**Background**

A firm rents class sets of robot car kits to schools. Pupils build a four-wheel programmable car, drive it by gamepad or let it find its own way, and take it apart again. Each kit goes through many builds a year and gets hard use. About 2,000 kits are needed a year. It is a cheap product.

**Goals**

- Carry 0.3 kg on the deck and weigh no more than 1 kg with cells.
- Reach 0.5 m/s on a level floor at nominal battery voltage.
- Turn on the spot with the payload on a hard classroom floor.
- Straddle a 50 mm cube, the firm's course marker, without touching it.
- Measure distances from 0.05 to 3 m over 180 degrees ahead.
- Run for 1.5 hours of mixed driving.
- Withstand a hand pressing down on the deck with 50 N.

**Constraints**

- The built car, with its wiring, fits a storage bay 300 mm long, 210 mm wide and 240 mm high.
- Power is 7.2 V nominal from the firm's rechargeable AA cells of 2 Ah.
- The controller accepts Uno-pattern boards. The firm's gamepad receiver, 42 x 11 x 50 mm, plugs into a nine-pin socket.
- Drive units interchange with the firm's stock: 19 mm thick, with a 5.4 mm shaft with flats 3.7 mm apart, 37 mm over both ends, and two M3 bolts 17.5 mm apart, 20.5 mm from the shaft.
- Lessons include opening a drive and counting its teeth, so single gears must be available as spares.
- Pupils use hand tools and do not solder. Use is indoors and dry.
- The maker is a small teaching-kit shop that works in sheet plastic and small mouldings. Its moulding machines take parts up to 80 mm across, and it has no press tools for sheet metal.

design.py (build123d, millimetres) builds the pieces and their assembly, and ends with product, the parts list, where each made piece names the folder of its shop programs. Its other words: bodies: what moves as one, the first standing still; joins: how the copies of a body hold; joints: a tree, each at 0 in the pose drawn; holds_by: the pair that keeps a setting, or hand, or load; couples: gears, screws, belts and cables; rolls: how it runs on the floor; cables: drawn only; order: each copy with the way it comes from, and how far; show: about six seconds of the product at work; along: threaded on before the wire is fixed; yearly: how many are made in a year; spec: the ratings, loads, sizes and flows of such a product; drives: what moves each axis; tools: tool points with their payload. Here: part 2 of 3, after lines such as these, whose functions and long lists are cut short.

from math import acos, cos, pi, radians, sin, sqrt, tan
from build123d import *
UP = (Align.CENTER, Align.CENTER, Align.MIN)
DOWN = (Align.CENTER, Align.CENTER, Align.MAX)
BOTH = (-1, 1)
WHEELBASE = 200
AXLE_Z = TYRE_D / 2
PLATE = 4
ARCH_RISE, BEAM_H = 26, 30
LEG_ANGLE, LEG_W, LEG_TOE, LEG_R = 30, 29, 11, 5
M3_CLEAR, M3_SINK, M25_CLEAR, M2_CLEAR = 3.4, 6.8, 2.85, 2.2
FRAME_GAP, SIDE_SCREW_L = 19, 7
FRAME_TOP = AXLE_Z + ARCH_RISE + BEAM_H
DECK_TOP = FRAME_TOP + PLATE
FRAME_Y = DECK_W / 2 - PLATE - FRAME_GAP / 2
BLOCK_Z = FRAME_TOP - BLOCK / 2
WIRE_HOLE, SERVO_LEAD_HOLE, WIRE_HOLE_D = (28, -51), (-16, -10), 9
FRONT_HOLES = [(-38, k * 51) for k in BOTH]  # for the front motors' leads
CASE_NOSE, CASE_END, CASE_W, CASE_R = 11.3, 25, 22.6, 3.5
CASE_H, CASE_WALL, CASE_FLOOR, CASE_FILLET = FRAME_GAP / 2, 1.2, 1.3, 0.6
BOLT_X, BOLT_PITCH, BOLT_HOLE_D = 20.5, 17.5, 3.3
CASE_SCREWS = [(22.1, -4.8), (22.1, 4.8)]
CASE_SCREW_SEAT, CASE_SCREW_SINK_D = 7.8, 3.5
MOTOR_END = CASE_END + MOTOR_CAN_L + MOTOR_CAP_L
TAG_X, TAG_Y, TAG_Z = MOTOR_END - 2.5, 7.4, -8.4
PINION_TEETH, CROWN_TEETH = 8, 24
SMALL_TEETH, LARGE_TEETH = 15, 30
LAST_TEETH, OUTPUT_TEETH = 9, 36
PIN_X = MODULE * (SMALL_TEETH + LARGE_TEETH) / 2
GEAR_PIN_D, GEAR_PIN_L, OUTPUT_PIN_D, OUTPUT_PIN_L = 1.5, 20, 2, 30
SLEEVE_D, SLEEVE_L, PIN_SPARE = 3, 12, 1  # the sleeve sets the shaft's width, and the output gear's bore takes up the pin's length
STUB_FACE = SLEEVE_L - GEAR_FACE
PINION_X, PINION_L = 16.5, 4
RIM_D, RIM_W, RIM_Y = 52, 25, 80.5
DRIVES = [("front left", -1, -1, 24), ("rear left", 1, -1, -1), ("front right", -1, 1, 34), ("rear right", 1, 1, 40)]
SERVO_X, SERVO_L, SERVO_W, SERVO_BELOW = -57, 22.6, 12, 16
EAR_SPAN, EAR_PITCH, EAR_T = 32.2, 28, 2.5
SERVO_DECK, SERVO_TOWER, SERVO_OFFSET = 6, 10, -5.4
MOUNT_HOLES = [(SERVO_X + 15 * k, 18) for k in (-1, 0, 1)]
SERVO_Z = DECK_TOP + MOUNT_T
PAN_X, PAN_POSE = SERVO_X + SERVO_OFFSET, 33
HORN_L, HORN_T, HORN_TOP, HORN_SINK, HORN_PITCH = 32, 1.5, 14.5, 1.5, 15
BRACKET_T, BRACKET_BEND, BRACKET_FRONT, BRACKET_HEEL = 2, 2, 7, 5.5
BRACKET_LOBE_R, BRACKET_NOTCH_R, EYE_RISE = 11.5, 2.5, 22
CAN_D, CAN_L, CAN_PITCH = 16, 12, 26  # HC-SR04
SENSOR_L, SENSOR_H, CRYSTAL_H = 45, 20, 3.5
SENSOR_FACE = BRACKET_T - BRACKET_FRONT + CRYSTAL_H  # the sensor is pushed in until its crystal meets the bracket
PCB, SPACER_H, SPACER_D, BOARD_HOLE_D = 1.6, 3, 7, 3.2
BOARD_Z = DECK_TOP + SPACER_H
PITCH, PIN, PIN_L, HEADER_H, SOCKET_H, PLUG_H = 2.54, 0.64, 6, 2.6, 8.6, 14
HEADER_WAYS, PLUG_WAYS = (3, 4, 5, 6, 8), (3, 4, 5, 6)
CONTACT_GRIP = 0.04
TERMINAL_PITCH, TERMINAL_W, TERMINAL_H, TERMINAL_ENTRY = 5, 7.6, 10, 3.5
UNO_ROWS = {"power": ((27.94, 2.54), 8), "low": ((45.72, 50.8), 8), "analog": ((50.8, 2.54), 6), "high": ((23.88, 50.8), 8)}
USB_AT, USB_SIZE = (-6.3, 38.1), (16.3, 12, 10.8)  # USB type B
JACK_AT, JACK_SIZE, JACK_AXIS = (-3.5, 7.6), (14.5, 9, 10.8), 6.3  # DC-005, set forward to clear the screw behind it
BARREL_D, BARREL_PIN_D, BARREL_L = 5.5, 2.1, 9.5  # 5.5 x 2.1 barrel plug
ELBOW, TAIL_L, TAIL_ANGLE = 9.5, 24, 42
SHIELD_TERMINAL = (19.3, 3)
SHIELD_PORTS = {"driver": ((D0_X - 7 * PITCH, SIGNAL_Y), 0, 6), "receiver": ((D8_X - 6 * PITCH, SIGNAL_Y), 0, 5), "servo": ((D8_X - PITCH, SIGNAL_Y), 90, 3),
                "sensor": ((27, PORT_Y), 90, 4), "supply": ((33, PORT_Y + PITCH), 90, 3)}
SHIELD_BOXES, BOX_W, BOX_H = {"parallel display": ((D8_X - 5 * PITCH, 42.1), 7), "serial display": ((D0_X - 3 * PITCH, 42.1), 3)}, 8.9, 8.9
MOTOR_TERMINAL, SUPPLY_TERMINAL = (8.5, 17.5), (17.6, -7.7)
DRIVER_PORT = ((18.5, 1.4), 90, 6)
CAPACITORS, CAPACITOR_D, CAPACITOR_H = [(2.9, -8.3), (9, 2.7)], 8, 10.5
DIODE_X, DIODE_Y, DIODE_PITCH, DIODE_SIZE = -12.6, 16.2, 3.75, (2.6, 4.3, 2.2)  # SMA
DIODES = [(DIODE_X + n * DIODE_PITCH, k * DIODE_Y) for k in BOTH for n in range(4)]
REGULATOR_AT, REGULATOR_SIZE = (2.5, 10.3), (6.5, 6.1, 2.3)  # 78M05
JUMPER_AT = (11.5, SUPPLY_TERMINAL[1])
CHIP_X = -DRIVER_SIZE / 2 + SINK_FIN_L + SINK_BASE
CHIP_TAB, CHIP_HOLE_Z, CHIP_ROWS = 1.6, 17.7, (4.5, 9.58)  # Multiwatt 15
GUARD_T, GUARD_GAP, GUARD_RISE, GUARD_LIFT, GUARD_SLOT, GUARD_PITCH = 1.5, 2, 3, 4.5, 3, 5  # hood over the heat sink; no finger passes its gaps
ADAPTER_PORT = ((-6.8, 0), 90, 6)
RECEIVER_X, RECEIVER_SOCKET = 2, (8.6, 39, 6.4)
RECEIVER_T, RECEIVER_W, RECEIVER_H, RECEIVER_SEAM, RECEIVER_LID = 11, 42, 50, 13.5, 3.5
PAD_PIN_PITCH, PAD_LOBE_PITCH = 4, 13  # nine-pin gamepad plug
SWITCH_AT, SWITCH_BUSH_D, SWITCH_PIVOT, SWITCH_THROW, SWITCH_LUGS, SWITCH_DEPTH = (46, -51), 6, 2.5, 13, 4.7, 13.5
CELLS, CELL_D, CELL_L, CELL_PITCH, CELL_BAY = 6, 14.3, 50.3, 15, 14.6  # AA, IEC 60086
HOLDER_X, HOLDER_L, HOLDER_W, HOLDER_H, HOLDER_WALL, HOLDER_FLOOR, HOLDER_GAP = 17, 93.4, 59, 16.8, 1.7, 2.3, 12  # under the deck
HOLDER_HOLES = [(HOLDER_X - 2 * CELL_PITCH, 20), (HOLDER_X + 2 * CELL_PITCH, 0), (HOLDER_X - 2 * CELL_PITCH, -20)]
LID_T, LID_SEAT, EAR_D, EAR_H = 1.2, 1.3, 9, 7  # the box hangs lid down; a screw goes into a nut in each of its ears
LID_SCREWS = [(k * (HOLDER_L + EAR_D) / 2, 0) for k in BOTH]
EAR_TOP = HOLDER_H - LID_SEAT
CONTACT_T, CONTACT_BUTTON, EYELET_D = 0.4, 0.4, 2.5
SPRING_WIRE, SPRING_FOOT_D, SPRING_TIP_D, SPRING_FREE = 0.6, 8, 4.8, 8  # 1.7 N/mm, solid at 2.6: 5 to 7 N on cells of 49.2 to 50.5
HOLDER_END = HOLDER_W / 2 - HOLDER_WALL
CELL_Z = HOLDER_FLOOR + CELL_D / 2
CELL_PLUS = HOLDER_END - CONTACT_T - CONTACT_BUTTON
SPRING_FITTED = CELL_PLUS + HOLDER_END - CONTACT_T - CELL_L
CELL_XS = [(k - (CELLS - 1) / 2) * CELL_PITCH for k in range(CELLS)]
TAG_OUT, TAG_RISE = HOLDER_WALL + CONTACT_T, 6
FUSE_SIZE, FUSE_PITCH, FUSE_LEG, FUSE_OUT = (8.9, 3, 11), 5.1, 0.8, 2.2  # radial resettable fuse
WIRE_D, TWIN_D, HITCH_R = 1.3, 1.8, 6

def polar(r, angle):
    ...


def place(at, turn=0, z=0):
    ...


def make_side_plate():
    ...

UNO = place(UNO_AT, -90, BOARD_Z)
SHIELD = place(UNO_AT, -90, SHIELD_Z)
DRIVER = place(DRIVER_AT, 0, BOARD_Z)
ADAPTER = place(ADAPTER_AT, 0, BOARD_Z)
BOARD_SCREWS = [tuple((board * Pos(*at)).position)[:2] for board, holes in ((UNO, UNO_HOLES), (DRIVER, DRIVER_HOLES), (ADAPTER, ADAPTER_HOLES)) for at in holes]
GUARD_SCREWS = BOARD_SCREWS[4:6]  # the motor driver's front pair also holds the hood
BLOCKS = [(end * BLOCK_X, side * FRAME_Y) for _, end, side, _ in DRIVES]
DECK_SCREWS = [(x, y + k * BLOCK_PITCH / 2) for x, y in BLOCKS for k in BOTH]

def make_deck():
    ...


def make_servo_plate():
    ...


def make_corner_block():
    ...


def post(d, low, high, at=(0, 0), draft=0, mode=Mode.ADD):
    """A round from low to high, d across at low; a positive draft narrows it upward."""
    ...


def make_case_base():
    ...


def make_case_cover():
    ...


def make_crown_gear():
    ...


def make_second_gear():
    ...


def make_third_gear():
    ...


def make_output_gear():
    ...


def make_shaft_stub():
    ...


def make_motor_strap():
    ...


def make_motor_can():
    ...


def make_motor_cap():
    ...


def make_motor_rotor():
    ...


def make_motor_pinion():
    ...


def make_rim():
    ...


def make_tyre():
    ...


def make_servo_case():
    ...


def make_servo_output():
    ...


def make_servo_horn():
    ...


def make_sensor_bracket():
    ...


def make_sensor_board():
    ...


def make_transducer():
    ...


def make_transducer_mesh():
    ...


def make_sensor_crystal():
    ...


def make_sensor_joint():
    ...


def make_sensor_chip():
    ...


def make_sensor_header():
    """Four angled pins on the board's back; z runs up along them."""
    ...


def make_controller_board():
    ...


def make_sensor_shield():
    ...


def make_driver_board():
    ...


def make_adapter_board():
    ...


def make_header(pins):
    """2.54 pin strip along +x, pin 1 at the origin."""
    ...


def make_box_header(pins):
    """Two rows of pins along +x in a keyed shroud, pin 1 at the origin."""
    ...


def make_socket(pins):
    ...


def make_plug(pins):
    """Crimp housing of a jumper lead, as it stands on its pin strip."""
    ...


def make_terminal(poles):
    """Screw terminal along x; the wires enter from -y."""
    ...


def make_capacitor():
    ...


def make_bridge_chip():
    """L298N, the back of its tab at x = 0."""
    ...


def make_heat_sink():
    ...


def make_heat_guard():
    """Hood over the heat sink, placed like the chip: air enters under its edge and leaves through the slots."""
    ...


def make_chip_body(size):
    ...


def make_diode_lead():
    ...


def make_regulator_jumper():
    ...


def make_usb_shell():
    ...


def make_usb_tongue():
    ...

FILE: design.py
def make_power_jack():
    length, width, height = JACK_SIZE
    with BuildPart() as jack:
        Box(3.5, width, height, align=(Align.MIN, *UP[1:]))
        Box(length, width, JACK_AXIS, align=(Align.MIN, *UP[1:]))
        with Locations(Plane.YZ * Pos(0, JACK_AXIS)):
            Cylinder(width / 2 - 0.3, length, align=UP)
            Cylinder((BARREL_D - CONTACT_GRIP) / 2, BARREL_L + 0.5, align=UP, mode=Mode.SUBTRACT)
            with Locations((0, 0, 1.5)):
                Cylinder(BARREL_PIN_D / 2, BARREL_L, align=UP)
    return jack.part


def make_power_plug():
    """Angled plug: the barrel points to +x, the tail to -z."""
    with BuildPart() as plug:
        with Locations(Plane.YZ):
            Cylinder(BARREL_D / 2, BARREL_L, align=UP)
            Cylinder(4.7, ELBOW + 4.6, align=DOWN)
            Cylinder(BARREL_PIN_D / 2, BARREL_L, align=UP, mode=Mode.SUBTRACT)
        fillet(plug.edges().group_by(Axis.X)[0], 2)
        with Locations(Plane.YZ.offset(-ELBOW - 4.6)):
            Cylinder(2.4, 0.4, align=UP, mode=Mode.SUBTRACT)
        with BuildSketch(Plane.XZ * Pos(-ELBOW, 0)):
            ribs = [p for k in range(4) for z, r in [(-13 - 2.7 * k, 3.7 - 0.3 * k)] for p in ((r, z), (r - 1, z), (r - 1, z - 1), (r - 0.1, z - 1))]
            Polygon((0, 0), (4.1, 0), *ribs, (2.4, -TAIL_L), (0, -TAIL_L), align=None)
        revolve(axis=Axis((-ELBOW, 0, 0), (0, 0, 1)))
    return plug.part


def pad_lobes(less=0):
    with BuildSketch() as lobes:
        with GridLocations(0, PAD_LOBE_PITCH, 1, 3):
            RectangleRounded(5.6 - less, PAD_LOBE_PITCH - 2.2, 1.5)
    return lobes.sketch


def make_receiver_socket():
    with BuildPart() as socket:
        with BuildSketch():
            RectangleRounded(*RECEIVER_SOCKET[:2], 1.5)
        extrude(amount=RECEIVER_SOCKET[2])
        extrude(Pos(0, 0, 1) * pad_lobes(CONTACT_GRIP), amount=RECEIVER_SOCKET[2], mode=Mode.SUBTRACT)
    return socket.part


def make_receiver():
    t, w = RECEIVER_T / 2, RECEIVER_W / 2
    with BuildPart() as receiver:
        with BuildSketch():
            RectangleRounded(RECEIVER_T, RECEIVER_W, 2)
        extrude(amount=RECEIVER_H)
        fillet(receiver.edges().group_by(Axis.Z)[-1], 1)
        with BuildSketch(Plane.XY.offset(RECEIVER_SEAM)):
            Rectangle(RECEIVER_T + 1, RECEIVER_W + 1)
            RectangleRounded(RECEIVER_T - 1, RECEIVER_W - 1.6, 1.5, mode=Mode.SUBTRACT)
        extrude(amount=0.9, mode=Mode.SUBTRACT)
        with BuildSketch(Plane.YZ.offset(RECEIVER_LID - t)):  # seam between the two shells
            with Locations((0, RECEIVER_SEAM)):
                Rectangle(RECEIVER_W + 1, RECEIVER_H, align=UP[::2])
                Rectangle(RECEIVER_W - 1.4, RECEIVER_H - RECEIVER_SEAM - 0.7, align=UP[::2], mode=Mode.SUBTRACT)
        extrude(amount=0.3, mode=Mode.SUBTRACT)
        with Locations([(0, k * (w + 7.5), RECEIVER_H - 9.5 * n) for k in BOTH for n in (1, 2, 3)]):  # finger grips
            Cylinder(8, RECEIVER_T, rotation=(0, 90, 0), mode=Mode.SUBTRACT)
        with Locations((-t, 0, 18.5)):
            Box(0.8, RECEIVER_W - 5, 0.6, mode=Mode.SUBTRACT)
        with Locations((-t, 0, RECEIVER_H / 2)):  # well of the case screw
            Cylinder(1.8, 6, rotation=(0, 90, 0), mode=Mode.SUBTRACT)
        with GridLocations(0, 8, 1, 2):  # lamps
            with Locations((0, 0, RECEIVER_H)):
                Cylinder(1, 1, mode=Mode.SUBTRACT)
        extrude(pad_lobes(), amount=1.5 - RECEIVER_SOCKET[2])
    return receiver.part


# ---------------------------------------------------------------- supply

def make_switch_body():
    """z = 0 is the top of the deck."""
    with BuildPart() as body:
        with Locations((0, 0, -PLATE)):
            Box(13, 8, 10, align=DOWN)
            with GridLocations(SWITCH_LUGS, 0, 3, 1):
                Box(0.8, 2, SWITCH_DEPTH, align=DOWN)
        post(SWITCH_BUSH_D, -PLATE, SWITCH_PIVOT + 2.2)
        with Locations((0, 0, SWITCH_PIVOT)):
            Sphere(2.05, mode=Mode.SUBTRACT)
        post(2.5, SWITCH_PIVOT, SWITCH_PIVOT + 3, draft=-SWITCH_THROW, mode=Mode.SUBTRACT)
    return body.part


def make_switch_lever():
    with BuildPart() as lever:
        Sphere(2)
        post(2.4, 0, 3.5)
        post(2.4, 3.5, 11.5, draft=-2)
        fillet(lever.edges().group_by(Axis.Z)[-1], 1)
    return lever.part


# The holder's pieces: z = 0 is its back, and the cells lie along y.
def make_battery_holder():
    with BuildPart() as holder:
        with BuildSketch():
            RectangleRounded(HOLDER_L, HOLDER_W, 1)
        extrude(amount=HOLDER_H)
        with BuildSketch(Plane.XY.offset(EAR_TOP)):
            SlotCenterToCenter(HOLDER_L + EAR_D, EAR_D)
            with Locations(LID_SCREWS):
                Circle(3 / 2, mode=Mode.SUBTRACT)  # moulded-in nuts M3
        extrude(amount=-EAR_H)
        with Locations((0, 0, HOLDER_FLOOR)):
            Box(CELLS * CELL_PITCH, 2 * HOLDER_END, HOLDER_H, align=UP, mode=Mode.SUBTRACT)
            with GridLocations(0, 26, 1, 2):  # saddles of the cells
                Box(CELLS * CELL_PITCH, 2, CELL_D / 2 - 2, align=UP)
        with Locations([(x, 0, CELL_Z) for x in CELL_XS]):
            Cylinder(CELL_BAY / 2, 30, rotation=(90, 0, 0), mode=Mode.SUBTRACT)
            Cylinder(EYELET_D / 2, HOLDER_W, rotation=(90, 0, 0), mode=Mode.SUBTRACT)
        with Locations([(x - HOLDER_X, y, HOLDER_FLOOR) for x, y in HOLDER_HOLES]):
            CounterSinkHole(M3_CLEAR / 2, M3_SINK / 2, counter_sink_angle=90)
    return holder.part


def make_battery_lid():
    with BuildPart() as lid:
        with BuildSketch(Plane.XY.offset(HOLDER_H)):
            RectangleRounded(HOLDER_L, HOLDER_W, 1)
            SlotCenterToCenter(HOLDER_L + EAR_D, EAR_D)
        extrude(amount=LID_T)
        for at in LID_SCREWS:
            post(EAR_D - 0.6, EAR_TOP, HOLDER_H, at)
        with Locations([(*at, HOLDER_H + LID_T) for at in LID_SCREWS]):
            CounterSinkHole(M3_CLEAR / 2, M3_SINK / 2, counter_sink_angle=90)
    return lid.part


def make_contact(*ends):
    """A strip riveted to the holder's end wall at y = 0, with a button for a cell's plus; at a minus it carries the spring."""
    with BuildPart() as contact:
        Box((len(ends) - 1) * CELL_PITCH + 9, CONTACT_T, 9, align=(Align.CENTER, Align.MAX, Align.CENTER))
        for k, end in enumerate(ends):
            with Locations(Plane.XZ.offset(CONTACT_T) * Pos((k - (len(ends) - 1) / 2) * CELL_PITCH, 0)):
                Cylinder(EYELET_D / 2, TAG_OUT, align=DOWN)
                with Locations((0, 0, -TAG_OUT)):
                    Cylinder(EYELET_D / 2 + 0.8, CONTACT_T, align=DOWN)
                if end == "plus":
                    Cylinder(2.5, CONTACT_BUTTON, align=UP)
        if len(ends) == 1:  # solder tag, outside the wall
            with Locations((0, TAG_OUT, 0)):
                Box(3, CONTACT_T, TAG_RISE, align=(Align.CENTER, Align.MAX, Align.MIN))
    return contact.part


def make_cell_spring():
    with BuildPart() as spring:
        Cone(SPRING_FOOT_D / 2, SPRING_TIP_D / 2, SPRING_FITTED, align=UP)
        Cone(SPRING_FOOT_D / 2 - SPRING_WIRE, SPRING_TIP_D / 2 - SPRING_WIRE, SPRING_FITTED, align=UP, mode=Mode.SUBTRACT)
    return spring.part


def make_fuse():
    """Beside the holder's end wall; the leg at x = 0 is bent in to the contact's tag at the origin."""
    with BuildPart() as fuse:
        with Locations((-FUSE_PITCH / 2, FUSE_OUT, -3)):
            Box(*FUSE_SIZE, align=DOWN)
        fillet(fuse.edges(), 1.2)
        for x in (0, -FUSE_PITCH):
            post(FUSE_LEG, -4, 0, (x, FUSE_OUT))
        Box(FUSE_LEG, FUSE_OUT + FUSE_LEG / 2, FUSE_LEG, align=(Align.CENTER, Align.MIN, Align.CENTER))
        with Locations((0, 0, -0.1)):  # the joint on the tag
            Box(3, FUSE_LEG, 1.7, align=(Align.CENTER, Align.MIN, Align.CENTER))
    return fuse.part


def make_cell():
    with BuildPart() as cell:
        post(CELL_D, 0, CELL_L - 1.2)
        chamfer(cell.edges().filter_by(GeomType.CIRCLE), 0.4)
        post(5.1, CELL_L - 1.2, CELL_L)
    return cell.part


# ---------------------------------------------------------------- standard parts

PAN_HEADS = {1.7: (3.2, 1.4), 2: (4, 1.6), 2.5: (5.4, 0.9), 3: (5.6, 2.4)}  # M2.5 has a wafer head


def make_pan_screw(d, length, tapping=False):
    head_d, head_h = PAN_HEADS[d]
    tip_d, tip_l = (0.3, 0.8 * d) if tapping else (0.76 * d, 0.12 * d)
    with BuildPart() as screw:
        with BuildSketch(Plane.XZ):
            with BuildLine():
                Polyline((0.28 * head_d, head_h), (0, head_h), (0, -length), (tip_d / 2, -length), (d / 2, tip_l - length), (d / 2, 0), (head_d / 2, 0), (head_d / 2, 0.42 * head_h))
                RadiusArc((head_d / 2, 0.42 * head_h), (0.28 * head_d, head_h), -0.8 * head_h)
            make_face()
        revolve(axis=Axis.Z)
        for turn in (0, 90):  # cross recess
            with BuildSketch(Plane.XZ.rotated((0, 0, turn))):
                Polygon((-0.27 * head_d, head_h), (-0.08 * head_d, 0.35 * head_h), (0.08 * head_d, 0.35 * head_h), (0.27 * head_d, head_h), align=None)
            extrude(amount=0.055 * head_d, both=True, mode=Mode.SUBTRACT)
    return screw.part


def make_button_screw(length):
    # The motor bolts' low heads clear the rims by 1.3
    with BuildPart() as screw:
        with BuildSketch(Plane.XZ):
            with BuildLine():
                Polyline((1.15, 1.65), (0, 1.65), (0, -length), (1.15, -length), (1.5, 0.36 - length), (1.5, 0), (2.85, 0), (2.85, 0.25))
                RadiusArc((2.85, 0.25), (1.15, 1.65), -3.5)
            make_face()
        revolve(axis=Axis.Z)
        with BuildSketch(Plane.XY.offset(1.65)):
            RegularPolygon(0.99, 6, major_radius=False)
        extrude(amount=-1.1, mode=Mode.SUBTRACT)
    return screw.part


def make_countersunk_screw(length):
    with BuildPart() as screw:
        post(3, -length, 0)
        with Locations((0, 0, -1.86)):
            Cone(1.5, 3.36, 1.86, align=UP)
        with BuildSketch():
            RegularPolygon(1, 6, major_radius=False)
        extrude(amount=-1.2, mode=Mode.SUBTRACT)
    return screw.part


def make_nut(d, flats, height):
    with BuildPart() as nut:
        post(flats / cos(pi / 6), 0, height)
        chamfer(nut.edges().filter_by(GeomType.CIRCLE), 0.07 * flats)
        with BuildSketch():
            RegularPolygon(flats / 2, 6, major_radius=False)
        extrude(amount=height, mode=Mode.INTERSECT)
        post(d, 0, height, mode=Mode.SUBTRACT)
    return nut.part


def make_spacer():
    with BuildPart() as spacer:
        post(SPACER_D, 0, SPACER_H)
        post(BOARD_HOLE_D, 0, SPACER_H, mode=Mode.SUBTRACT)
    return spacer.part


def make_shaft_sleeve():
    with BuildPart() as sleeve:
        post(SLEEVE_D, 0, SLEEVE_L)
        chamfer(sleeve.edges().filter_by(GeomType.CIRCLE), 0.1)
        post(OUTPUT_PIN_D + 0.05, 0, SLEEVE_L, mode=Mode.SUBTRACT)
    return sleeve.part


def make_pin(d, length):
    with BuildPart() as pin:
        post(d, 0, length)
        chamfer(pin.edges().filter_by(GeomType.CIRCLE), d / 10)
    return pin.part


# ---------------------------------------------------------------- places

FLIP = Rot(180, 0, 0)
ALONG_LEG = Rot(0, 90, 0)
GEARBOXES = [Location(Plane((end * WHEELBASE / 2, side * FRAME_Y, AXLE_Z), x_dir=(-end * sin(radians(LEG_ANGLE)), 0, cos(radians(LEG_ANGLE))), z_dir=(0, side, 0))) for _, end, side, _ in DRIVES]
TURNED = [(box, drive[3]) for box, drive in zip(GEARBOXES, DRIVES)]
LAST_RATIO, SPUR_RATIO, CROWN_RATIO = -OUTPUT_TEETH / LAST_TEETH, -LARGE_TEETH / SMALL_TEETH, CROWN_TEETH / PINION_TEETH
RATIO = LAST_RATIO * SPUR_RATIO ** 2 * CROWN_RATIO
BOLTS = [box * Pos(BOLT_X, k * BOLT_PITCH / 2) for box in GEARBOXES for k in BOTH]
PAN = place((PAN_X, 0), PAN_POSE, SERVO_Z)
HEAD = PAN * Pos(0, 0, HORN_TOP)
SENSOR = HEAD * Location(Plane((SENSOR_FACE, 0, EYE_RISE), x_dir=(0, -1, 0), z_dir=(-1, 0, 0)))
SENSOR_PORT = HEAD * place((SENSOR_FACE + PCB + HEADER_H - 0.5, -1.5 * PITCH), 90, EYE_RISE + SENSOR_H / 2 - 2)
PORTS = {name: SHIELD * place(at, turn, PCB) for name, (at, turn, _) in SHIELD_PORTS.items()}
PORTS["bridge"] = DRIVER * place(*DRIVER_PORT[:2], PCB)
PORTS["adapter"] = ADAPTER * place(*ADAPTER_PORT[:2], PCB)
TERMINALS = {"left": DRIVER * place((MOTOR_TERMINAL[0], -MOTOR_TERMINAL[1]), 0, PCB), "right": DRIVER * place(MOTOR_TERMINAL, 180, PCB),
             "shield": SHIELD * place(SHIELD_TERMINAL, -90, PCB), "supply": DRIVER * place(SUPPLY_TERMINAL, 90, PCB)}
CHIP = DRIVER * Pos(CHIP_X, 0, PCB)
JACK = UNO * place(JACK_AT, 0, PCB)
POWER_PLUG = JACK * Pos(0, 0, JACK_AXIS) * Rot(TAIL_ANGLE, 0, 0)
SWITCH = place(SWITCH_AT, 0, DECK_TOP)
HOLDER = Pos(HOLDER_X, 0, FRAME_TOP - HOLDER_GAP) * FLIP
# Cells run in series from the front one, whose minus lies on the left.
CELL_PLACES = [HOLDER * Pos(x, 0, CELL_Z) * Rot(0, 0, 180 * (k % 2)) * Rot(90, 0, 0) * Pos(0, 0, CELL_PLUS - CELL_L) for k, x in enumerate(CELL_XS)]
LINK_PLACES = [HOLDER * Pos(x + CELL_PITCH / 2, 0, CELL_Z) * Rot(0, 0, 180 * (1 - k % 2)) * Pos(0, HOLDER_END) * Rot(0, 180 * (1 - k % 2), 0) for k, x in enumerate(CELL_XS[:-1])]
MINUS_PLACE, PLUS_PLACE = (HOLDER * Pos(x, HOLDER_END, CELL_Z) for x in (CELL_XS[0], CELL_XS[-1]))
FUSE = PLUS_PLACE * Pos(0, TAG_OUT, TAG_RISE - 0.8)

if __name__ == "__main__":
    side_plate, corner_block, rim, tyre = make_side_plate(), make_corner_block(), make_rim(), make_tyre()
    case_base, case_cover, strap = make_case_base(), make_case_cover(), make_motor_strap()
    crown, second, third, output, stub = make_crown_gear(), make_second_gear(), make_third_gear(), make_output_gear(), make_shaft_stub()
    can, cap, rotor, pinion = make_motor_can(), make_motor_cap(), make_motor_rotor(), make_motor_pinion()
    gear_pin, output_pin, sleeve = make_pin(GEAR_PIN_D, GEAR_PIN_L), make_pin(OUTPUT_PIN_D, OUTPUT_PIN_L), make_shaft_sleeve()
    case_screw, horn_screw = make_pan_screw(1.7, 12, True), make_pan_screw(1.7, 5, True)
    motor_bolt, deck_screw, board_screw = make_button_screw(30), make_pan_screw(3, 10), make_pan_screw(3, 12)
    side_screw, servo_screw, holder_screw = make_pan_screw(2.5, SIDE_SCREW_L), make_pan_screw(2, 8), make_countersunk_screw(8)
    nut, servo_nut, spacer, standoff = make_nut(3, 5.5, 2.4), make_nut(2, 4, 1.6), make_spacer(), make_nut(3, 5.5, HOLDER_GAP)
    standoff_screw = make_button_screw(8)  # black, and low enough to lie under the boards
    guard_screw = make_pan_screw(3, 16)
    transducer, mesh, sensor_chip, sensor_joint = make_transducer(), make_transducer_mesh(), make_sensor_chip(), make_sensor_joint()
    capacitor, terminal, diode, diode_lead = make_capacitor(), make_terminal(2), make_chip_body(DIODE_SIZE), make_diode_lead()
    cell, cell_spring, link = make_cell(), make_cell_spring(), make_contact("plus", "minus")
    header, plug, socket = ({n: make(n) for n in sizes} for make, sizes in ((make_header, HEADER_WAYS), (make_plug, PLUG_WAYS), (make_socket, (6, 8))))
    on_uno = {name: UNO * place(at, 0, PCB) for name, (at, _) in UNO_ROWS.items()}
    under_shield = {name: SHIELD * place(at) * FLIP for name, (at, _) in UNO_ROWS.items()}
    boxes = {name: SHIELD * place(at, 0, PCB) for name, (at, _) in SHIELD_BOXES.items()}
    ears = [(SERVO_X + k * EAR_PITCH / 2, 0) for k in BOTH]
    eyes = [SENSOR * Pos(k * CAN_PITCH / 2, 0) for k in BOTH]
    assembly = Compound(children=[
        Pos(0, 0, FRAME_TOP) * make_deck(),  # Deck-1
        *[Pos(0, side * (FRAME_Y + k * (FRAME_GAP + PLATE) / 2) + PLATE / 2, AXLE_Z) * Rot(90, 0, 0) * side_plate for side in BOTH for k in (1, -1)],  # Side plate
        *[place(at, 0, BLOCK_Z) * corner_block for at in BLOCKS],  # Corner block
        *[place(at, 0, BLOCK_Z) * Rot(-90 * k * drive[2], 0, 0) * Pos(0, 0, FRAME_GAP / 2 + PLATE) * side_screw for at, drive in zip(BLOCKS, DRIVES) for k in (1, -1)],  # Side screw
        *[place(at, 20, DECK_TOP) * deck_screw for at in DECK_SCREWS],  # Deck screw
        *[box * FLIP * case_base for box in GEARBOXES],  # Gear case base
        *[box * case_cover for box in GEARBOXES],  # Gear case cover
        *[box * place(at, 0, CASE_SCREW_SEAT) * case_screw for box in GEARBOXES for at in CASE_SCREWS],  # Case screw
        *[box * Pos(PIN_X, 0, -GEAR_PIN_L / 2) * gear_pin for box in GEARBOXES],  # Gear pin
        *[box * Pos(0, 0, -OUTPUT_PIN_L / 2) * output_pin for box in GEARBOXES],  # Output pin
        *[box * Pos(0, 0, -STUB_FACE) * sleeve for box in GEARBOXES],  # Shaft sleeve
        *[box * Rot(0, 0, turn) * output for box, turn in TURNED],  # Output gear
        *[box * Rot(0, 0, turn) * FLIP * stub for box, turn in TURNED],  # Shaft stub
        *[box * place((PIN_X, 0), turn * LAST_RATIO) * third for box, turn in TURNED],  # Third gear
        *[box * Rot(0, 0, 180 + turn * LAST_RATIO * SPUR_RATIO) * second for box, turn in TURNED],  # Second gear
        *[box * place((PIN_X, 0), turn * LAST_RATIO * SPUR_RATIO ** 2) * crown for box, turn in TURNED],  # Crown gear
        *[box * Pos(PINION_X, 0) * ALONG_LEG * Rot(0, 0, 180 / PINION_TEETH + turn * RATIO) * pinion for box, turn in TURNED],  # Motor pinion
        *[box * Pos(CASE_END, 0) * ALONG_LEG * rotor for box in GEARBOXES],  # Motor rotor
        *[box * Pos(CASE_END, 0) * ALONG_LEG * can for box in GEARBOXES],  # Motor can
        *[box * Pos(CASE_END, 0) * ALONG_LEG * cap for box in GEARBOXES],  # Motor end cap
        *[box * strap for box in GEARBOXES],  # Motor strap
        *[bolt * Pos(0, 0, CASE_H + PLATE) * motor_bolt for bolt in BOLTS],  # Motor bolt
        *[bolt * FLIP * Pos(0, 0, CASE_H + PLATE) * nut for bolt in BOLTS],  # Motor nut
        *[box * Pos(0, 0, RIM_Y - FRAME_Y) * Rot(0, 0, turn) * rim for box, turn in TURNED],  # Rim
        *[box * Pos(0, 0, RIM_Y - FRAME_Y) * Rot(0, 0, turn) * tyre for box, turn in TURNED],  # Tyre
        Pos(0, 0, DECK_TOP) * make_servo_plate(),  # Servo plate-1
        *[place(at, 20, SERVO_Z) * deck_screw for at in MOUNT_HOLES],  # Servo plate screw
        *[place(at, 0, FRAME_TOP) * FLIP * nut for at in MOUNT_HOLES],  # Servo plate nut
        Pos(SERVO_X, 0, SERVO_Z) * make_servo_case(),  # Servo case-1
        *[place(at, 0, SERVO_Z + EAR_T) * servo_screw for at in ears],  # Servo screw
        *[place(at, 0, DECK_TOP) * FLIP * servo_nut for at in ears],  # Servo nut
        PAN * make_servo_output(),  # Servo output-1
        PAN * make_servo_horn(),  # Servo horn-1
        *[HEAD * Pos(0, y, z) * horn_screw for y, z in ((0, -HORN_SINK), (-HORN_PITCH / 2, BRACKET_T), (HORN_PITCH / 2, BRACKET_T))],  # Horn screw
        HEAD * make_sensor_bracket(),  # Sensor bracket-1
        SENSOR * make_sensor_board(),  # Range sensor board-1
        *[eye * transducer for eye in eyes],  # Transducer
        *[eye * mesh for eye in eyes],  # Transducer mesh
        SENSOR * Pos(0, 2.8 - SENSOR_H / 2) * make_sensor_crystal(),  # Sensor crystal-1
        *[SENSOR * Pos(k * 15, -1, -PCB) * sensor_chip for k in (-1, 0, 1)],  # Sensor chip
        *[SENSOR * Pos((k - 1.5) * PITCH, SENSOR_H / 2 - 1.5) * sensor_joint for k in range(4)],  # Sensor joint
        SENSOR_PORT * make_sensor_header(),  # Sensor header-1
        *[place(at, 0, DECK_TOP) * spacer for at in BOARD_SCREWS],  # Board spacer
        *[place(at, 20, BOARD_Z + PCB) * board_screw for at in BOARD_SCREWS if at not in GUARD_SCREWS],  # Board screw
        *[place(at, 0, FRAME_TOP) * FLIP * nut for at in BOARD_SCREWS],  # Board nut
        UNO * make_controller_board(),  # Controller board-1
        UNO * place(USB_AT, 0, PCB) * make_usb_shell(),  # USB socket-1
        UNO * place(USB_AT, 0, PCB) * make_usb_tongue(),  # USB tongue-1
        JACK * make_power_jack(),  # Power jack-1
        POWER_PLUG * make_power_plug(),  # Power plug-1
        *[on_uno[name] * socket[8] for name in ("power", "low", "high")],  # Socket 8-way
        on_uno["analog"] * socket[6],  # Socket 6-way-1
        SHIELD * make_sensor_shield(),  # Sensor shield-1
        *[under_shield[name] * header[8] for name in ("power", "low", "high")],  # Header 8-way
        *[at * header[6] for at in (under_shield["analog"], PORTS["driver"], PORTS["adapter"])],  # Header 6-way
        PORTS["receiver"] * header[5],  # Header 5-way-1
        PORTS["sensor"] * header[4],  # Header 4-way-1
        *[PORTS[name] * header[3] for name in ("servo", "supply")],  # Header 3-way
        boxes["parallel display"] * make_box_header(7),  # Box header 14-way-1
        boxes["serial display"] * make_box_header(3),  # Box header 6-way-1
        *[PORTS[name] * plug[6] for name in ("driver", "bridge", "adapter")],  # Plug 6-way
        PORTS["receiver"] * plug[5],  # Plug 5-way-1
        *[at * plug[4] for at in (PORTS["sensor"], SENSOR_PORT)],  # Plug 4-way
        *[PORTS[name] * plug[3] for name in ("servo", "supply")],  # Plug 3-way
        TERMINALS["shield"] * terminal,  # Terminal 2-way-1
        DRIVER * make_driver_board(),  # Motor driver board-1
        PORTS["bridge"] * make_header(6),  # Driver header-1
        *[TERMINALS[name] * make_terminal(2) for name in ("left", "right")],  # Motor terminal
        TERMINALS["supply"] * make_terminal(3),  # Terminal 3-way-1
        *[DRIVER * place(at, 0, PCB) * capacitor for at in CAPACITORS],  # Capacitor
        CHIP * make_bridge_chip(),  # Bridge chip-1
        CHIP * make_heat_sink(),  # Heat sink-1
        *[DRIVER * place(at, 0, PCB) * diode for at in DIODES],  # Diode
        *[DRIVER * place(at, turn, PCB) * Pos(0, DIODE_SIZE[1] / 2) * diode_lead for at in DIODES for turn in (0, 180)],  # Diode lead
        DRIVER * place(REGULATOR_AT, 0, PCB) * make_chip_body(REGULATOR_SIZE),  # Regulator-1
        DRIVER * place(JUMPER_AT, 0, PCB) * make_regulator_jumper(),  # Regulator jumper-1
        CHIP * Pos(CHIP_TAB, 0, CHIP_HOLE_Z) * Rot(0, 90, 0) * make_pan_screw(3, 6),  # Heat sink screw-1
        CHIP * make_heat_guard(),  # Heat guard-1
        *[place(at, 20, BOARD_Z + PCB + GUARD_T) * guard_screw for at in GUARD_SCREWS],  # Guard screw
        ADAPTER * make_adapter_board(),  # Adapter board-1
        ADAPTER * Pos(RECEIVER_X, 0, PCB) * make_receiver_socket(),  # Receiver socket-1

        ADAPTER * Pos(RECEIVER_X, 0, PCB + RECEIVER_SOCKET[2]) * make_receiver(),  # Receiver-1
        SWITCH * make_switch_body(),  # Power switch-1
        SWITCH * Pos(0, 0, SWITCH_PIVOT) * Rot(0, -SWITCH_THROW, 0) * make_switch_lever(),  # Switch lever-1
        SWITCH * make_nut(SWITCH_BUSH_D, 8, 2),  # Switch nut-1
        HOLDER * make_battery_holder(),  # Battery holder-1
        *[at * link for at in LINK_PLACES],  # Cell link
        MINUS_PLACE * make_contact("minus"),  # Minus contact-1
        PLUS_PLACE * make_contact("plus"),  # Plus contact-1
        FUSE * make_fuse(),  # Fuse-1
        *[at * Pos(0, 0, -SPRING_FITTED) * cell_spring for at in CELL_PLACES],  # Cell spring
        *[at * cell for at in CELL_PLACES],  # Cell
        HOLDER * make_battery_lid(),  # Battery lid-1
        *[HOLDER * place(at, 0, HOLDER_H + LID_T + 0.05) * holder_screw for at in LID_SCREWS],  # Lid screw
        *[place(at, 0, FRAME_TOP - HOLDER_GAP) * standoff for at in HOLDER_HOLES],  # Holder standoff
        *[place(at, 0, DECK_TOP) * standoff_screw for at in HOLDER_HOLES],  # Standoff screw
        *[place(at, 0, FRAME_TOP - HOLDER_GAP - HOLDER_FLOOR + 0.05) * FLIP * holder_screw for at in HOLDER_HOLES],  # Holder screw
    ])


# ---------------------------------------------------------------- wiring

def spot(at, x=0, y=0, z=0):
    return (at * Pos(x, y, z)).position


def way(at, x=0, y=0, z=0):
    return (spot(at, x, y, z) - at.position).normalized()


def lead(colour, first, points, last, d=WIRE_D, on_head=0):
    """A wire through points, leaving along first and arriving along last; its first on_head points pan with the head."""
    points = [Vector(p) for p in points]
    ways = [Vector(first), *((b - p).normalized() + (p - a).normalized() for a, p, b in zip(points, points[1:], points[2:])), Vector(last)]
    return {"d": d, "finish": f"{colour} plastic",
            "through": [["head" if k < on_head else "frame", [round(v, 2) for v in p], [round(v, 3) for v in w.normalized()]] for k, (p, w) in enumerate(zip(points, ways))]}


def at_pin(port, pin):
    return spot(port, pin * PITCH, 0, HEADER_H + PLUG_H - 1)


def at_pole(name, pole, out=0):
    return spot(TERMINALS[name], pole * TERMINAL_PITCH, -1 - out, TERMINAL_ENTRY)


RISE, FALL = Vector(0, 0, 1), Vector(0, 0, -1)
BUNDLE = place((-2.5, 18.6), -43, 145)  # where the jumpers are bound; their loop stands in its xz plane
LOOP_H, LOOP_R, LOOP_LEAN, TIE_R = 31, 8.5, -2.5, 6.2


def looped(start, layer, lane):
    """From a plug on the shield up through the binding, round the loop and down through the binding again."""
    r, gap = LOOP_R - layer * 3 + lane * 0.45, 2.9 - layer * 1.45
    return [start, spot(BUNDLE, -gap, lane, -2), spot(BUNDLE, -gap - 0.5, lane, 4), spot(BUNDLE, LOOP_LEAN - r, lane, LOOP_H - 2), spot(BUNDLE, LOOP_LEAN, lane, LOOP_H + r),
            spot(BUNDLE, LOOP_LEAN + r, lane, LOOP_H - 2), spot(BUNDLE, gap - 1.2, lane, 4), spot(BUNDLE, gap - 1, lane, -2)]


def jumpers():
    wires = []
    starts = [at_pin(PORTS["driver"], 7 - digital) for digital in (3, 2, 4, 5, 7, 6)]  # to ENA, IN1 to IN4 and ENB
    for k, colour in enumerate(("#1f7fd0", "#18a090", "#e8e8e8", "#707070", "#5a4a90", "black")):
        lane = (k - 2.5) * WIRE_D
        wires.append(lead(colour, RISE, [*looped(starts[k], 0, lane), (7 + lane, -3, 131), at_pin(PORTS["bridge"], k) + Vector(0, 4, 8), at_pin(PORTS["bridge"], k)], FALL))
    starts = [at_pin(PORTS["receiver"], 4 - k) for k in range(4)] + [at_pin(PORTS["supply"], k) for k in (1, 2)]
    for k, colour in enumerate(("#18a090", "#1f7fd0", "#e0c020", "#e07020", "#c02020", "#6a4028")):
        lane = (k - 2.5) * WIRE_D
        wires.append(lead(colour, RISE, [*looped(starts[k], 1, lane), (15, 15 + lane, 133), (40, 11 + lane, 126), at_pin(PORTS["adapter"], k) + Vector(-5, 0, 8), at_pin(PORTS["adapter"], k)], FALL))
    for k, colour in enumerate(("#e0a020", "#e07020", "#c02020", "#3a2820")):  # the sensor stands on its head: Vcc, Trig, Echo and ground from the car's left
        lane = Vector(-0.6, 0.8, 0) * (k - 1.5) * WIRE_D
        arch = [Vector(p) + lane for p in ((-60.5, 4, 178), (-54, 9, 204), (-37, 13, 210), (-18, 18, 198), (-11.5, 21.5, 170))]
        wires.append(lead(colour, RISE, [at_pin(SENSOR_PORT, k), *arch, spot(BUNDLE, -4.4, (k - 1.5) * WIRE_D, 1), at_pin(PORTS["sensor"], k)], FALL, on_head=1))
    for k, colour in enumerate(("#e07020", "#c02020", "#6a4028")):  # the servo's lead binds the bundle
        y, z = (k - 1) * WIRE_D, SERVO_Z - SERVO_BELOW
        front, (hx, hy) = SERVO_X - SERVO_L / 2, SERVO_LEAD_HOLE
        turn = [spot(BUNDLE, *polar(TIE_R, radians(-10 - 90 * n)), y + 2 - 0.9 * n) for n in range(6)]
        wires.append(lead(colour, (-1, 0, 0), [(front, y, z + 3), (front - 3.5, y, z + 0.8), (front + 1, y, z - 2.2), (-52, y - 3, z - 2), (-42, y - 7, z + 1), (-32, y + hy, FRAME_TOP - 2.2), (hx - 6, y + hy, FRAME_TOP - 2.2),
                                              (hx, y + hy, DECK_TOP), (-7 + y, -9, 118), (2 + y, 4, 135), *turn, at_pin(PORTS["servo"], k)], FALL))
    return wires


def motor_tag(drive, upper):
    """A motor's solder tag, and the way from it toward the middle of the frame."""
    box, k = GEARBOXES[drive], -DRIVES[drive][1] * DRIVES[drive][2]
    if upper:
        return [spot(box, TAG_X, -k * TAG_Y, TAG_Z), spot(box, MOTOR_END + 4, -k * 2, TAG_Z + 0.5), spot(box, MOTOR_END + 4.5, k * 10, TAG_Z + 1.5)], way(box, 1)
    return [spot(box, TAG_X, k * TAG_Y, TAG_Z), spot(box, TAG_X + 2, k * 15, TAG_Z + 1.5)], way(box, 0, k)


def through_deck(n):
    x, y = polar(2.4, n * pi / 3)
    return [(WIRE_HOLE[0] + x, WIRE_HOLE[1] + y, z) for z in (DECK_TOP + 1, FRAME_TOP - 4)]


def power_leads():
    # Each motor with its own two leads, and the holder with fuse, switch and barrel lead, is soldered on the bench; all free ends go to screw terminals.
    wires, low, inner, high = [], AXLE_Z + ARCH_RISE - 2, FRAME_Y - FRAME_GAP / 2 - PLATE / 2, FRAME_TOP - HOLDER_GAP + 2
    under = lambda x, side: [(x, side * (inner + 6), low + 6), (x, side * inner, low), (x, side * (inner - 5.5), low + 5.5)]
    over = lambda x, side: [*under(x, side), (x, side * (inner - 6), high - 6), (x, side * (inner - 12), high)]
    lug = lambda k: spot(SWITCH, k * SWITCH_LUGS, 0, -PLATE - SWITCH_DEPTH)
    minus, fused = spot(MINUS_PLACE, 0, TAG_OUT, TAG_RISE - 0.8), spot(FUSE, -FUSE_PITCH, FUSE_OUT)
    for n, colour in enumerate(("#c02020", "black")):
        pole, x = n - 0.5, 30 + 2 * n
        rear_left, left_way = motor_tag(1, n)
        rear_right, right_way = motor_tag(3, n)
        wires.append(lead(colour, (0, -1, 0), [at_pole("left", pole), at_pole("left", pole) + Vector(5, -8 + 2 * n, 0), (19, -59 + 2 * n, 101.5), *through_deck(4 + n), (38, -58, 70 + 2 * n), *rear_left[::-1]], -left_way))
        wires.append(lead(colour, (0, 1, 0), [at_pole("right", pole), at_pole("right", pole) + Vector(5, 7 + 2 * n, -1), (18 + 2 * n, -16, 97), (24 + 2 * n, -34, 98), (26 + 2 * n, -44, 100), *through_deck(2 - n),
                                              *over(x, -1), *over(x, 1)[::-1], (x + 10, 49, 71 + 2 * n), *rear_right[::-1]], -right_way))
        # The front motors' leads share the terminals of the rear ones, and reach them over the deck
        for front, name, bend, *route in ((0, "left", (4 * n - 5, -7, 2.2 * n), (-32, -62, 98 + 3 * n)),
                                          (2, "right", (-1, 11, 2.5 - 2.5 * n), (-32, -6.5, 103 - 3 * n), (-34.5, 25, 100 - 3 * n))):
            side, start, (tag, leave) = DRIVES[front][2], at_pole(name, pole), motor_tag(front, 1 - n)
            hole_x, hole_y = FRONT_HOLES[BOTH.index(side)]
            down = [(hole_x, hole_y + side * (1.5 - 3 * n), z) for z in (DECK_TOP + 1, FRAME_TOP - 4)]
            wires.append(lead(colour, (0, side, 0), [start, start + Vector(*bend), *route, *down, *tag[::-1]], -leave))
    wires.append(lead("#c02020", FALL, [fused, (50, -inner + 2, low - 1.5), (50.5, -48, low + 4), lug(1)], RISE))
    wires.append(lead("#c02020", FALL, [lug(0), (39, -51, 70), *through_deck(0)[::-1], (23, -50, 103), at_pole("supply", -1)], (-1, 0, 0)))
    wires.append(lead("black", (0, -1, 0), [minus, (-15, -34.5, 61), (6, -34, low), (14, -inner, low), (22, -48, 68), *through_deck(3)[::-1], (20, -46, 101.5), at_pole("supply", 0)], (-1, 0, 0)))
    tail, tail_way = spot(POWER_PLUG, -ELBOW, 0, -TAIL_L), way(POWER_PLUG, 0, 0, -1)
    # The barrel plug's twin lead: each core takes a turn round a standoff as its strain relief.
    for k, (x, y), onward, arrive in ((1, HOLDER_HOLES[1], [(45, -20, high + 2), *over(41, -1)[::-1], lug(0)], RISE), (-1, HOLDER_HOLES[0], [(-20, -16, high + 1), (-20.5, -29, high), (-20.5, -35.5, high - 7), (-20.5, -35.5, 65), minus], (0, 1, 0))):
        side = Vector(k * TWIN_D / 2, 0, 0)
        hitch = [(x + k * HITCH_R * sin(n * pi / 2), y + HITCH_R * cos(n * pi / 2), high - 0.5 + 0.65 * n) for n in range(6)]
        wires.append(lead("black", tail_way, [*(Vector(p) + side for p in (tail, (7, 73, 69), (11.5, 65, 56), (12, 50, 55), (12, 38, 57), (12, 34, 64), (12, 34, high - 6), (12, 28, high))), *hitch, *onward], arrive, TWIN_D))
    wires.append(lead("black", (0, 1, 0), [at_pole("shield", -0.5), (-19, 58, 115.5), (-8, 69, 107), (-4, 71, 98), (-2, 65, DECK_TOP + 1), (0, 57, DECK_TOP + 0.9), (4, 44, DECK_TOP + 0.9), (12, 20, DECK_TOP + 0.9), (15, -4, DECK_TOP + 0.9),
                                           (18, -14, DECK_TOP + 1), (21, -25, DECK_TOP + 2), (20, -40, 100), at_pole("supply", 0)], (-1, 0, 0), 1.1))
    return wires


# ---------------------------------------------------------------- product

def made(name, material, finish, **more):
    return {name: {"folder": name.lower().replace(" ", "_"), "material": material, "finish": finish, **more}}


def bought(name, what, finish, grams, material=None, **more):
    return {name: {"bought": what, "finish": finish, "grams": grams, **({"material": material} if material else {}), **more}}


def thread(d, pitch, start, end, male=False):
    return {"male": male, "d": d, "pitch": pitch, "from": list(start), "to": list(end)}


def copies(name, *numbers):
    return [f"{name}-{n}" for n in numbers]


def put(names, direction=None, travel=30):
    step = {"put": [names] if isinstance(names, str) else list(names)}
    return step if direction is None else {**step, "from": [round(v, 4) for v in Vector(direction)], "travel": travel}


def group(name, *steps):
    return {"group": name, "steps": list(steps)}


def gearmotor_steps(n):
    out, up = way(GEARBOXES[n - 1], 0, 0, 1), way(GEARBOXES[n - 1], 1)
    return group(f"gearmotor {n}", put(f"Gear case base-{n}"), *(put(f"{name}-{n}", out) for name in ("Shaft stub", "Output pin", "Shaft sleeve", "Gear pin", "Second gear", "Crown gear")),
                 put([f"Motor {part}-{n}" for part in ("can", "end cap", "rotor", "pinion")], out), *(put(f"{name}-{n}", out) for name in ("Third gear", "Output gear", "Gear case cover")),
                 put(copies("Case screw", 2 * n - 1, 2 * n), out), put(f"Motor strap-{n}", up))


def side_frame_steps(name, side):
    a, b = (1, 2) if side < 0 else (3, 4)
    out, inward, bolts = (0, side, 0), (0, -side, 0), range(2 * a - 1, 2 * b + 1)
    return group(name, put(f"Side plate-{a}"), put(copies("Corner block", a, b), inward), put(copies("Side screw", 2 * a - 1, 2 * b - 1), out),
                 gearmotor_steps(a), put(f"@gearmotor {a}", inward), gearmotor_steps(b), put(f"@gearmotor {b}", inward), put(f"Side plate-{b}", inward),
                 put(copies("Motor bolt", *bolts), out, 40), put(copies("Motor nut", *bolts), inward), put(copies("Side screw", 2 * a, 2 * b), inward))


def board_steps(board, first, last, screws, *on_top):
    numbers = range(first, last + 1)
    return [put(copies("Board spacer", *numbers), RISE), put(board, RISE), *(put(part, RISE) for part in on_top), put(screws, RISE), put(copies("Board nut", *numbers), FALL)]


MOTOR = "130 brushed DC motor 6 V 9600 rpm 1.3 A stall, with 8-tooth pinion"
SERVO = "SG90 micro servo 5 V 0.16 N m with potentiometer"
RANGER = "HC-SR04 ultrasonic range sensor 5 V 15 mA"
BRIDGE = "L298N dual H-bridge motor driver module 43 x 43, 2 x 2 A, with heat sink and 5 V regulator"
TOGGLE = "MTS-102 toggle switch 6 A"
CELL_HOLDER = f"battery box 6 x AA, conical springs {SPRING_FREE} long free and {SPRING_FITTED:.1f} fitted, NiMH 7.2 V 2 Ah"
BLACK, WHITE, YELLOW = "#101012 plastic", "#f0eee6 plastic", "#f7d908 plastic"
LEVER_WAY = way(Rot(0, -SWITCH_THROW, 0), 0, 0, 1)
NUMBERS = range(1, len(DRIVES) + 1)
UNO_PARTS = ["USB socket-1", "Power jack-1", "Socket 8-way-1", "Socket 8-way-2", "Socket 6-way-1", "Socket 8-way-3"]
SHIELD_PINS = ["Header 8-way-1", "Header 8-way-2", "Header 6-way-1", "Header 8-way-3"]
SHIELD_PARTS = ["Header 6-way-2", "Header 5-way-1", "Header 4-way-1", "Header 3-way-1", "Header 3-way-2", "Box header 14-way-1", "Box header 6-way-1", "Terminal 2-way-1"]
DRIVER_PARTS = ["Motor driver board-1", "Bridge chip-1", "Heat sink-1", "Heat sink screw-1", *copies("Capacitor", 1, 2), *copies("Motor terminal", 1, 2), "Terminal 3-way-1", "Driver header-1",
                *copies("Diode", *range(1, len(DIODES) + 1)), *copies("Diode lead", *range(1, 2 * len(DIODES) + 1)), "Regulator-1", "Regulator jumper-1"]
ADAPTER_PARTS = ["Receiver socket-1", "Header 6-way-3"]
PLUGGED = {"Plug 6-way-1": "Header 6-way-2", "Plug 6-way-2": "Driver header-1", "Plug 6-way-3": "Header 6-way-3", "Plug 5-way-1": "Header 5-way-1", "Plug 4-way-1": "Header 4-way-1",
           "Plug 4-way-2": "Sensor header-1", "Plug 3-way-1": "Header 3-way-1", "Plug 3-way-2": "Header 3-way-2"}
SENSOR_PARTS = ["Range sensor board-1", *copies("Transducer", 1, 2), *copies("Transducer mesh", 1, 2), "Sensor crystal-1", *copies("Sensor chip", 1, 2, 3), *copies("Sensor joint", 1, 2, 3, 4), "Sensor header-1"]
HOLDER_PARTS = ["Battery holder-1", *copies("Cell link", *range(1, CELLS)), *copies("Cell spring", *range(1, CELLS + 1)), "Minus contact-1", "Plus contact-1"]
NAMED = [(n, drive[0], box) for n, drive, box in zip(NUMBERS, DRIVES, GEARBOXES)]

product = {
    "name": "Four-wheel robot car kit, skid steered, with ultrasonic head",
    "yearly": 2000,
    "pieces": {
        **made("Deck", "acrylic", BLACK),
        **made("Side plate", "acrylic", BLACK),
        **made("Servo plate", "acrylic", BLACK),
        **made("Sensor bracket", "PET", "clear"),  # PETG sheet, which bears a lasting strain where acrylic crazes
        **made("Corner block", "free-cutting steel 11SMnPb30", "zinc steel"),
        **made("Rim", "ABS", YELLOW),
        **made("Tyre", "rubber NR", "black rubber"),
        **made("Gear case base", "ABS", YELLOW),
        **made("Gear case cover", "ABS", YELLOW),
        **{name: entry for gear in ("Crown gear", "Third gear", "Output gear", "Shaft stub", "Second gear") for name, entry in made(gear, "acetal (POM)", WHITE).items()},
        **made("Motor strap", "PET", "clear", flexible=True),
        **made("Controller board", "FR4", "black plastic"),
        **made("Sensor shield", "FR4", "#14508c plastic"),
        **made("Adapter board", "FR4", "#c0202a plastic"),
        **made("Heat guard", "PA6", BLACK),  # nylon bears more heat than ABS
        **bought("Motor can", MOTOR, "zinc steel", 9.5, "steel"),
        **bought("Motor end cap", MOTOR, BLACK, 1.2, "PA6"),
        **bought("Motor rotor", MOTOR, "steel", 6, "steel"),
        **bought("Motor pinion", MOTOR, WHITE, 0.1, "PA6"),
        **bought("Servo case", SERVO, "#1038c8 plastic", 8.3, "PC"),
        **bought("Servo output", SERVO, WHITE, 0.4, "PA6"),
        **bought("Servo horn", "two-arm horn, 20-tooth 4.8 spline", WHITE, 0.4, "PA6"),
        **bought("Range sensor board", RANGER, "#14508c plastic", 3, "FR4"),
        **bought("Transducer", RANGER, "aluminium", 2, "aluminium"),
        **bought("Transducer mesh", RANGER, "#202024 plastic", 0.1),
        **bought("Sensor crystal", RANGER, "nickel", 0.5),
        **bought("Sensor chip", RANGER, BLACK, 0.1),
        **bought("Sensor joint", RANGER, "nickel", 0.01),
        **bought("Sensor header", RANGER, BLACK, 0.3),
        **bought("USB socket", "USB-B socket, angled", "nickel", 3),
        **bought("USB tongue", "USB-B socket, angled", WHITE, 0.3),
        **bought("Power jack", "DC-005 barrel socket 5.5 x 2.1, 2 A", BLACK, 1.5),
        **bought("Power plug", "angled barrel plug 5.5 x 2.1 on a twin lead", BLACK, 5, "PVC"),
        **{name: entry for n in (6, 8) for name, entry in bought(f"Socket {n}-way", f"socket strip 1 x {n}, 2.54 pitch", BLACK, 0.08 * n).items()},
        **{name: entry for n in HEADER_WAYS for name, entry in bought(f"Header {n}-way", f"pin header 1 x {n}, 2.54 pitch", BLACK, 0.06 * n).items()},
        **{name: entry for n in PLUG_WAYS for name, entry in bought(f"Plug {n}-way", f"DuPont plug 1 x {n}, 2.54 pitch", BLACK, 0.12 * n).items()},
        **{name: entry for _, n in SHIELD_BOXES.values() for name, entry in bought(f"Box header {2 * n}-way", f"box header 2 x {n}, 2.54 pitch", BLACK, 0.3 * n).items()},
        **bought("Terminal 2-way", "KF301 screw terminal, 2 poles, 10 A", "#2a6fe0 plastic", 1.6, inside="zinc steel"),
        **bought("Motor driver board", BRIDGE, "#c0202a plastic", 5.5, "FR4"),
        **bought("Bridge chip", BRIDGE, BLACK, 5),
        **bought("Heat sink", BRIDGE, "black anodised", 8.5, "aluminium"),
        **bought("Heat sink screw", BRIDGE, "zinc steel", 0.6, "steel"),
        **bought("Capacitor", BRIDGE, "aluminium", 0.9),
        **bought("Motor terminal", BRIDGE, "#2a6fe0 plastic", 1.6, inside="zinc steel"),
        **bought("Terminal 3-way", BRIDGE, "#2a6fe0 plastic", 2.4, inside="zinc steel"),
        **bought("Driver header", BRIDGE, BLACK, 0.4),
        **bought("Diode", BRIDGE, BLACK, 0.05),
        **bought("Diode lead", BRIDGE, "nickel", 0.01),
        **bought("Regulator", BRIDGE, BLACK, 0.3),
        **bought("Regulator jumper", BRIDGE, BLACK, 0.2),
        **bought("Receiver socket", "nine-pin gamepad socket", BLACK, 3),
        **bought("Receiver", "2.4 GHz gamepad receiver 3.3 V 15 mA", "#18181c plastic", 14, "ABS"),
        **bought("Power switch", TOGGLE, "nickel", 4, threads=[thread(SWITCH_BUSH_D, 0.75, (0, 0, -PLATE), (0, 0, SWITCH_PIVOT + 2.2), True)]),
        **bought("Switch lever", TOGGLE, "chrome", 0.5),
        **bought("Switch nut", "panel nut M6 x 0.75, 8 across flats", "nickel", 0.4, "brass", threads=[thread(SWITCH_BUSH_D, 0.75, (0, 0, 0), (0, 0, 2))]),
        **bought("Battery holder", CELL_HOLDER, BLACK, 23, "ABS", threads=[thread(3, 0.5, (*at, EAR_TOP), (*at, EAR_TOP - EAR_H)) for at in LID_SCREWS]),
        **bought("Battery lid", "lid of the battery box 6 x AA", BLACK, 7, "ABS"),
        **bought("Cell link", CELL_HOLDER, "nickel", 0.7, "spring steel"),
        **bought("Cell spring", CELL_HOLDER, "nickel", 0.2, "spring steel", flexible=True),
        **bought("Minus contact", CELL_HOLDER, "nickel", 0.3, "spring steel"),
        **bought("Plus contact", CELL_HOLDER, "nickel", 0.3, "spring steel"),
        "Standoff screw": {"bought": "ISO7380 M3x8", "finish": "blackened steel"},
        "Motor bolt": {"bought": "ISO7380 M3x30", "finish": "zinc steel"},
        "Cell": {"bought": "CELL AA", "grams": 27},
        **bought("Output pin", f"hardened dowel pin {OUTPUT_PIN_D} x {OUTPUT_PIN_L}, 58 HRC", "steel", 0.7, "100Cr6"),
        **bought("Shaft sleeve", f"brass spacer {SLEEVE_D} x {OUTPUT_PIN_D + 0.05} x {SLEEVE_L}", "brass", 0.4, "brass"),
        **bought("Side screw", f"wafer-head screw M2.5 x {SIDE_SCREW_L}, cross recess", "zinc steel", 0.35, "steel", threads=[thread(2.5, 0.45, (0, 0, 0), (0, 0, -SIDE_SCREW_L), True)]),
        **bought("Board spacer", "nylon spacer 7 x 3.2 x 3", WHITE, 0.1, "PA6"),
        **bought("Holder standoff", f"hexagon standoff M3 x {HOLDER_GAP}, 5.5 across flats, tapped through", "nickel", 2, "brass", threads=[thread(3, 0.5, (0, 0, 0), (0, 0, HOLDER_GAP))]),
        **bought("Fuse", "resettable fuse RGEF250, 2.5 A hold, 4.7 A trip, 16 V", "#d8a820 plastic", 0.6),
        # Machine screws come with a dry nylon locking patch, since liquid thread lock cracks acrylic and ABS; their names leave it out
        **{name: {"bought": size} for name, size in {
            "Gear pin": f"ISO2338 {GEAR_PIN_D}x{GEAR_PIN_L}", "Case screw": "TAPPING 1.7x12", "Horn screw": "TAPPING 1.7x5",
            "Deck screw": "ISO7045 M3x10", "Servo plate screw": "ISO7045 M3x10", "Board screw": "ISO7045 M3x12", "Guard screw": "ISO7045 M3x16",
            "Servo screw": "ISO7045 M2x8", "Holder screw": "ISO10642 M3x8", "Lid screw": "ISO10642 M3x8",
            "Motor nut": "ISO4032 M3", "Board nut": "ISO4032 M3", "Servo plate nut": "ISO4032 M3", "Servo nut": "ISO4032 M2"}.items()},
    },
    "bodies": {
        "frame": ["Deck-1"],
        "head": ["Servo output-1", "Servo horn-1", *copies("Horn screw", 1, 2, 3), "Sensor bracket-1", *SENSOR_PARTS, "Plug 4-way-2"],
        "switch lever": ["Switch lever-1"],
        **{f"{name} {body}": [f"{piece}-{n}" for piece in pieces] for n, name, _ in NAMED for body, pieces in (
            ("wheel", ("Rim", "Tyre", "Output gear", "Output pin", "Shaft sleeve", "Shaft stub")), ("third gear", ("Third gear",)), ("second gear", ("Second gear",)),
            ("crown gear", ("Crown gear",)), ("rotor", ("Motor rotor", "Motor pinion")))},
    },
    "joins": [
        *([f"{a}-{n}", f"{b}-{n}", how] for n in NUMBERS for a, b, how in (
            ("Tyre", "Rim", "press"), ("Rim", "Output gear", "press"), ("Output pin", "Output gear", "press"), ("Output pin", "Shaft stub", "press"),
            ("Motor strap", "Gear case base", "snap"), ("Motor strap", "Gear case cover", "snap"))),
        # Each lobe's arm is sprung open by NUB_GRIP: 3.3 N on its can, at 10 MPa. The sensor of 9 g goes in and comes out with 4 N.
        *([f"Transducer-{n}", "Sensor bracket-1", "clamp"] for n in (1, 2)),
        *([part, board, "solder"] for board, parts in (("Controller board-1", UNO_PARTS), ("Sensor shield-1", SHIELD_PINS + SHIELD_PARTS), ("Adapter board-1", ADAPTER_PARTS)) for part in parts),
        *([a, b, "press"] for a, b in (*zip(SHIELD_PINS, UNO_PARTS[2:]), *PLUGGED.items(), ("Power plug-1", "Power jack-1"), ("Receiver-1", "Receiver socket-1"))),
        ["Fuse-1", "Plus contact-1", "solder"],
        # The battery box comes with each spring's foot spot-welded to its contact
        *([f"Cell spring-{n}", contact, "weld"] for n, contact in enumerate(["Minus contact-1", *copies("Cell link", *range(1, CELLS))], 1)),
    ],
    "joints": [
        *({"name": f"{name} {body}", "type": "hinge", "on": "frame", "moves": f"{name} {body}", "at": list(spot(box, x)), "axis": list(way(box, *axis))} for _, name, box in NAMED
          for body, x, axis in (("wheel", 0, (0, 0, 1)), ("third gear", PIN_X, (0, 0, 1)), ("second gear", 0, (0, 0, 1)), ("crown gear", PIN_X, (0, 0, 1)), ("rotor", CASE_END, (1, 0, 0)))),
        {"name": "pan", "type": "hinge", "on": "frame", "moves": "head", "at": list(spot(PAN, z=SERVO_TOWER)), "axis": [0, 0, 1], "range": [-90 - PAN_POSE, 90 - PAN_POSE]},
        {"name": "power", "type": "hinge", "on": "frame", "moves": "switch lever", "at": list(spot(SWITCH, z=SWITCH_PIVOT)), "axis": [0, 1, 0], "range": [0, 2 * SWITCH_THROW],
         "holds_by": ["Switch lever-1", "Power switch-1"]},
    ],
    "couples": [{"follows": f"{name} {follows}", "drive": f"{name} {drive}", "ratio": ratio, "between": [f"{a}-{n}", f"{b}-{n}"]} for n, name, _ in NAMED for follows, drive, ratio, a, b in (
        ("third gear", "wheel", LAST_RATIO, "Third gear", "Output gear"), ("second gear", "third gear", SPUR_RATIO, "Second gear", "Third gear"),
        ("crown gear", "second gear", SPUR_RATIO, "Crown gear", "Second gear"), ("rotor", "crown gear", CROWN_RATIO, "Motor pinion", "Crown gear"))],
    # Wheels: a motor has 4.6 ohm, runs free on 0.15 A, and gives 0.16 N m an ampere at the wheel (48 : 1, 62% efficient).
    # Rated torque takes 0.4 A, and the 0.68 A that the bridge passes at a stall gives the peak. A turn on the spot takes 0.05 N m.
    # Running free, the motors get 6 V from a charged pack (200 rpm, 0.7 m/s) and 5.1 V at 7.2 V (165 rpm).
    "drives": [
        *({"joint": f"{name} wheel", "by": [f"Motor can-{n}", f"Motor rotor-{n}"], "rated": 0.04, "peak": 0.08, "speed": 1200} for n, name, _ in NAMED),
        {"joint": "pan", "by": ["Servo case-1", "Servo output-1"], "rated": 0.06, "peak": 0.16, "speed": 500},
    ],
    "rolls": {"along": [-1, 0, 0], "wheels": [[f"{name} wheel", f"Tyre-{n}"] for n, name, _ in NAMED]},
    "tools": [{"on": "Deck-1", "at": [40, 0, DECK_TOP], "payload_kg": 0.3}],
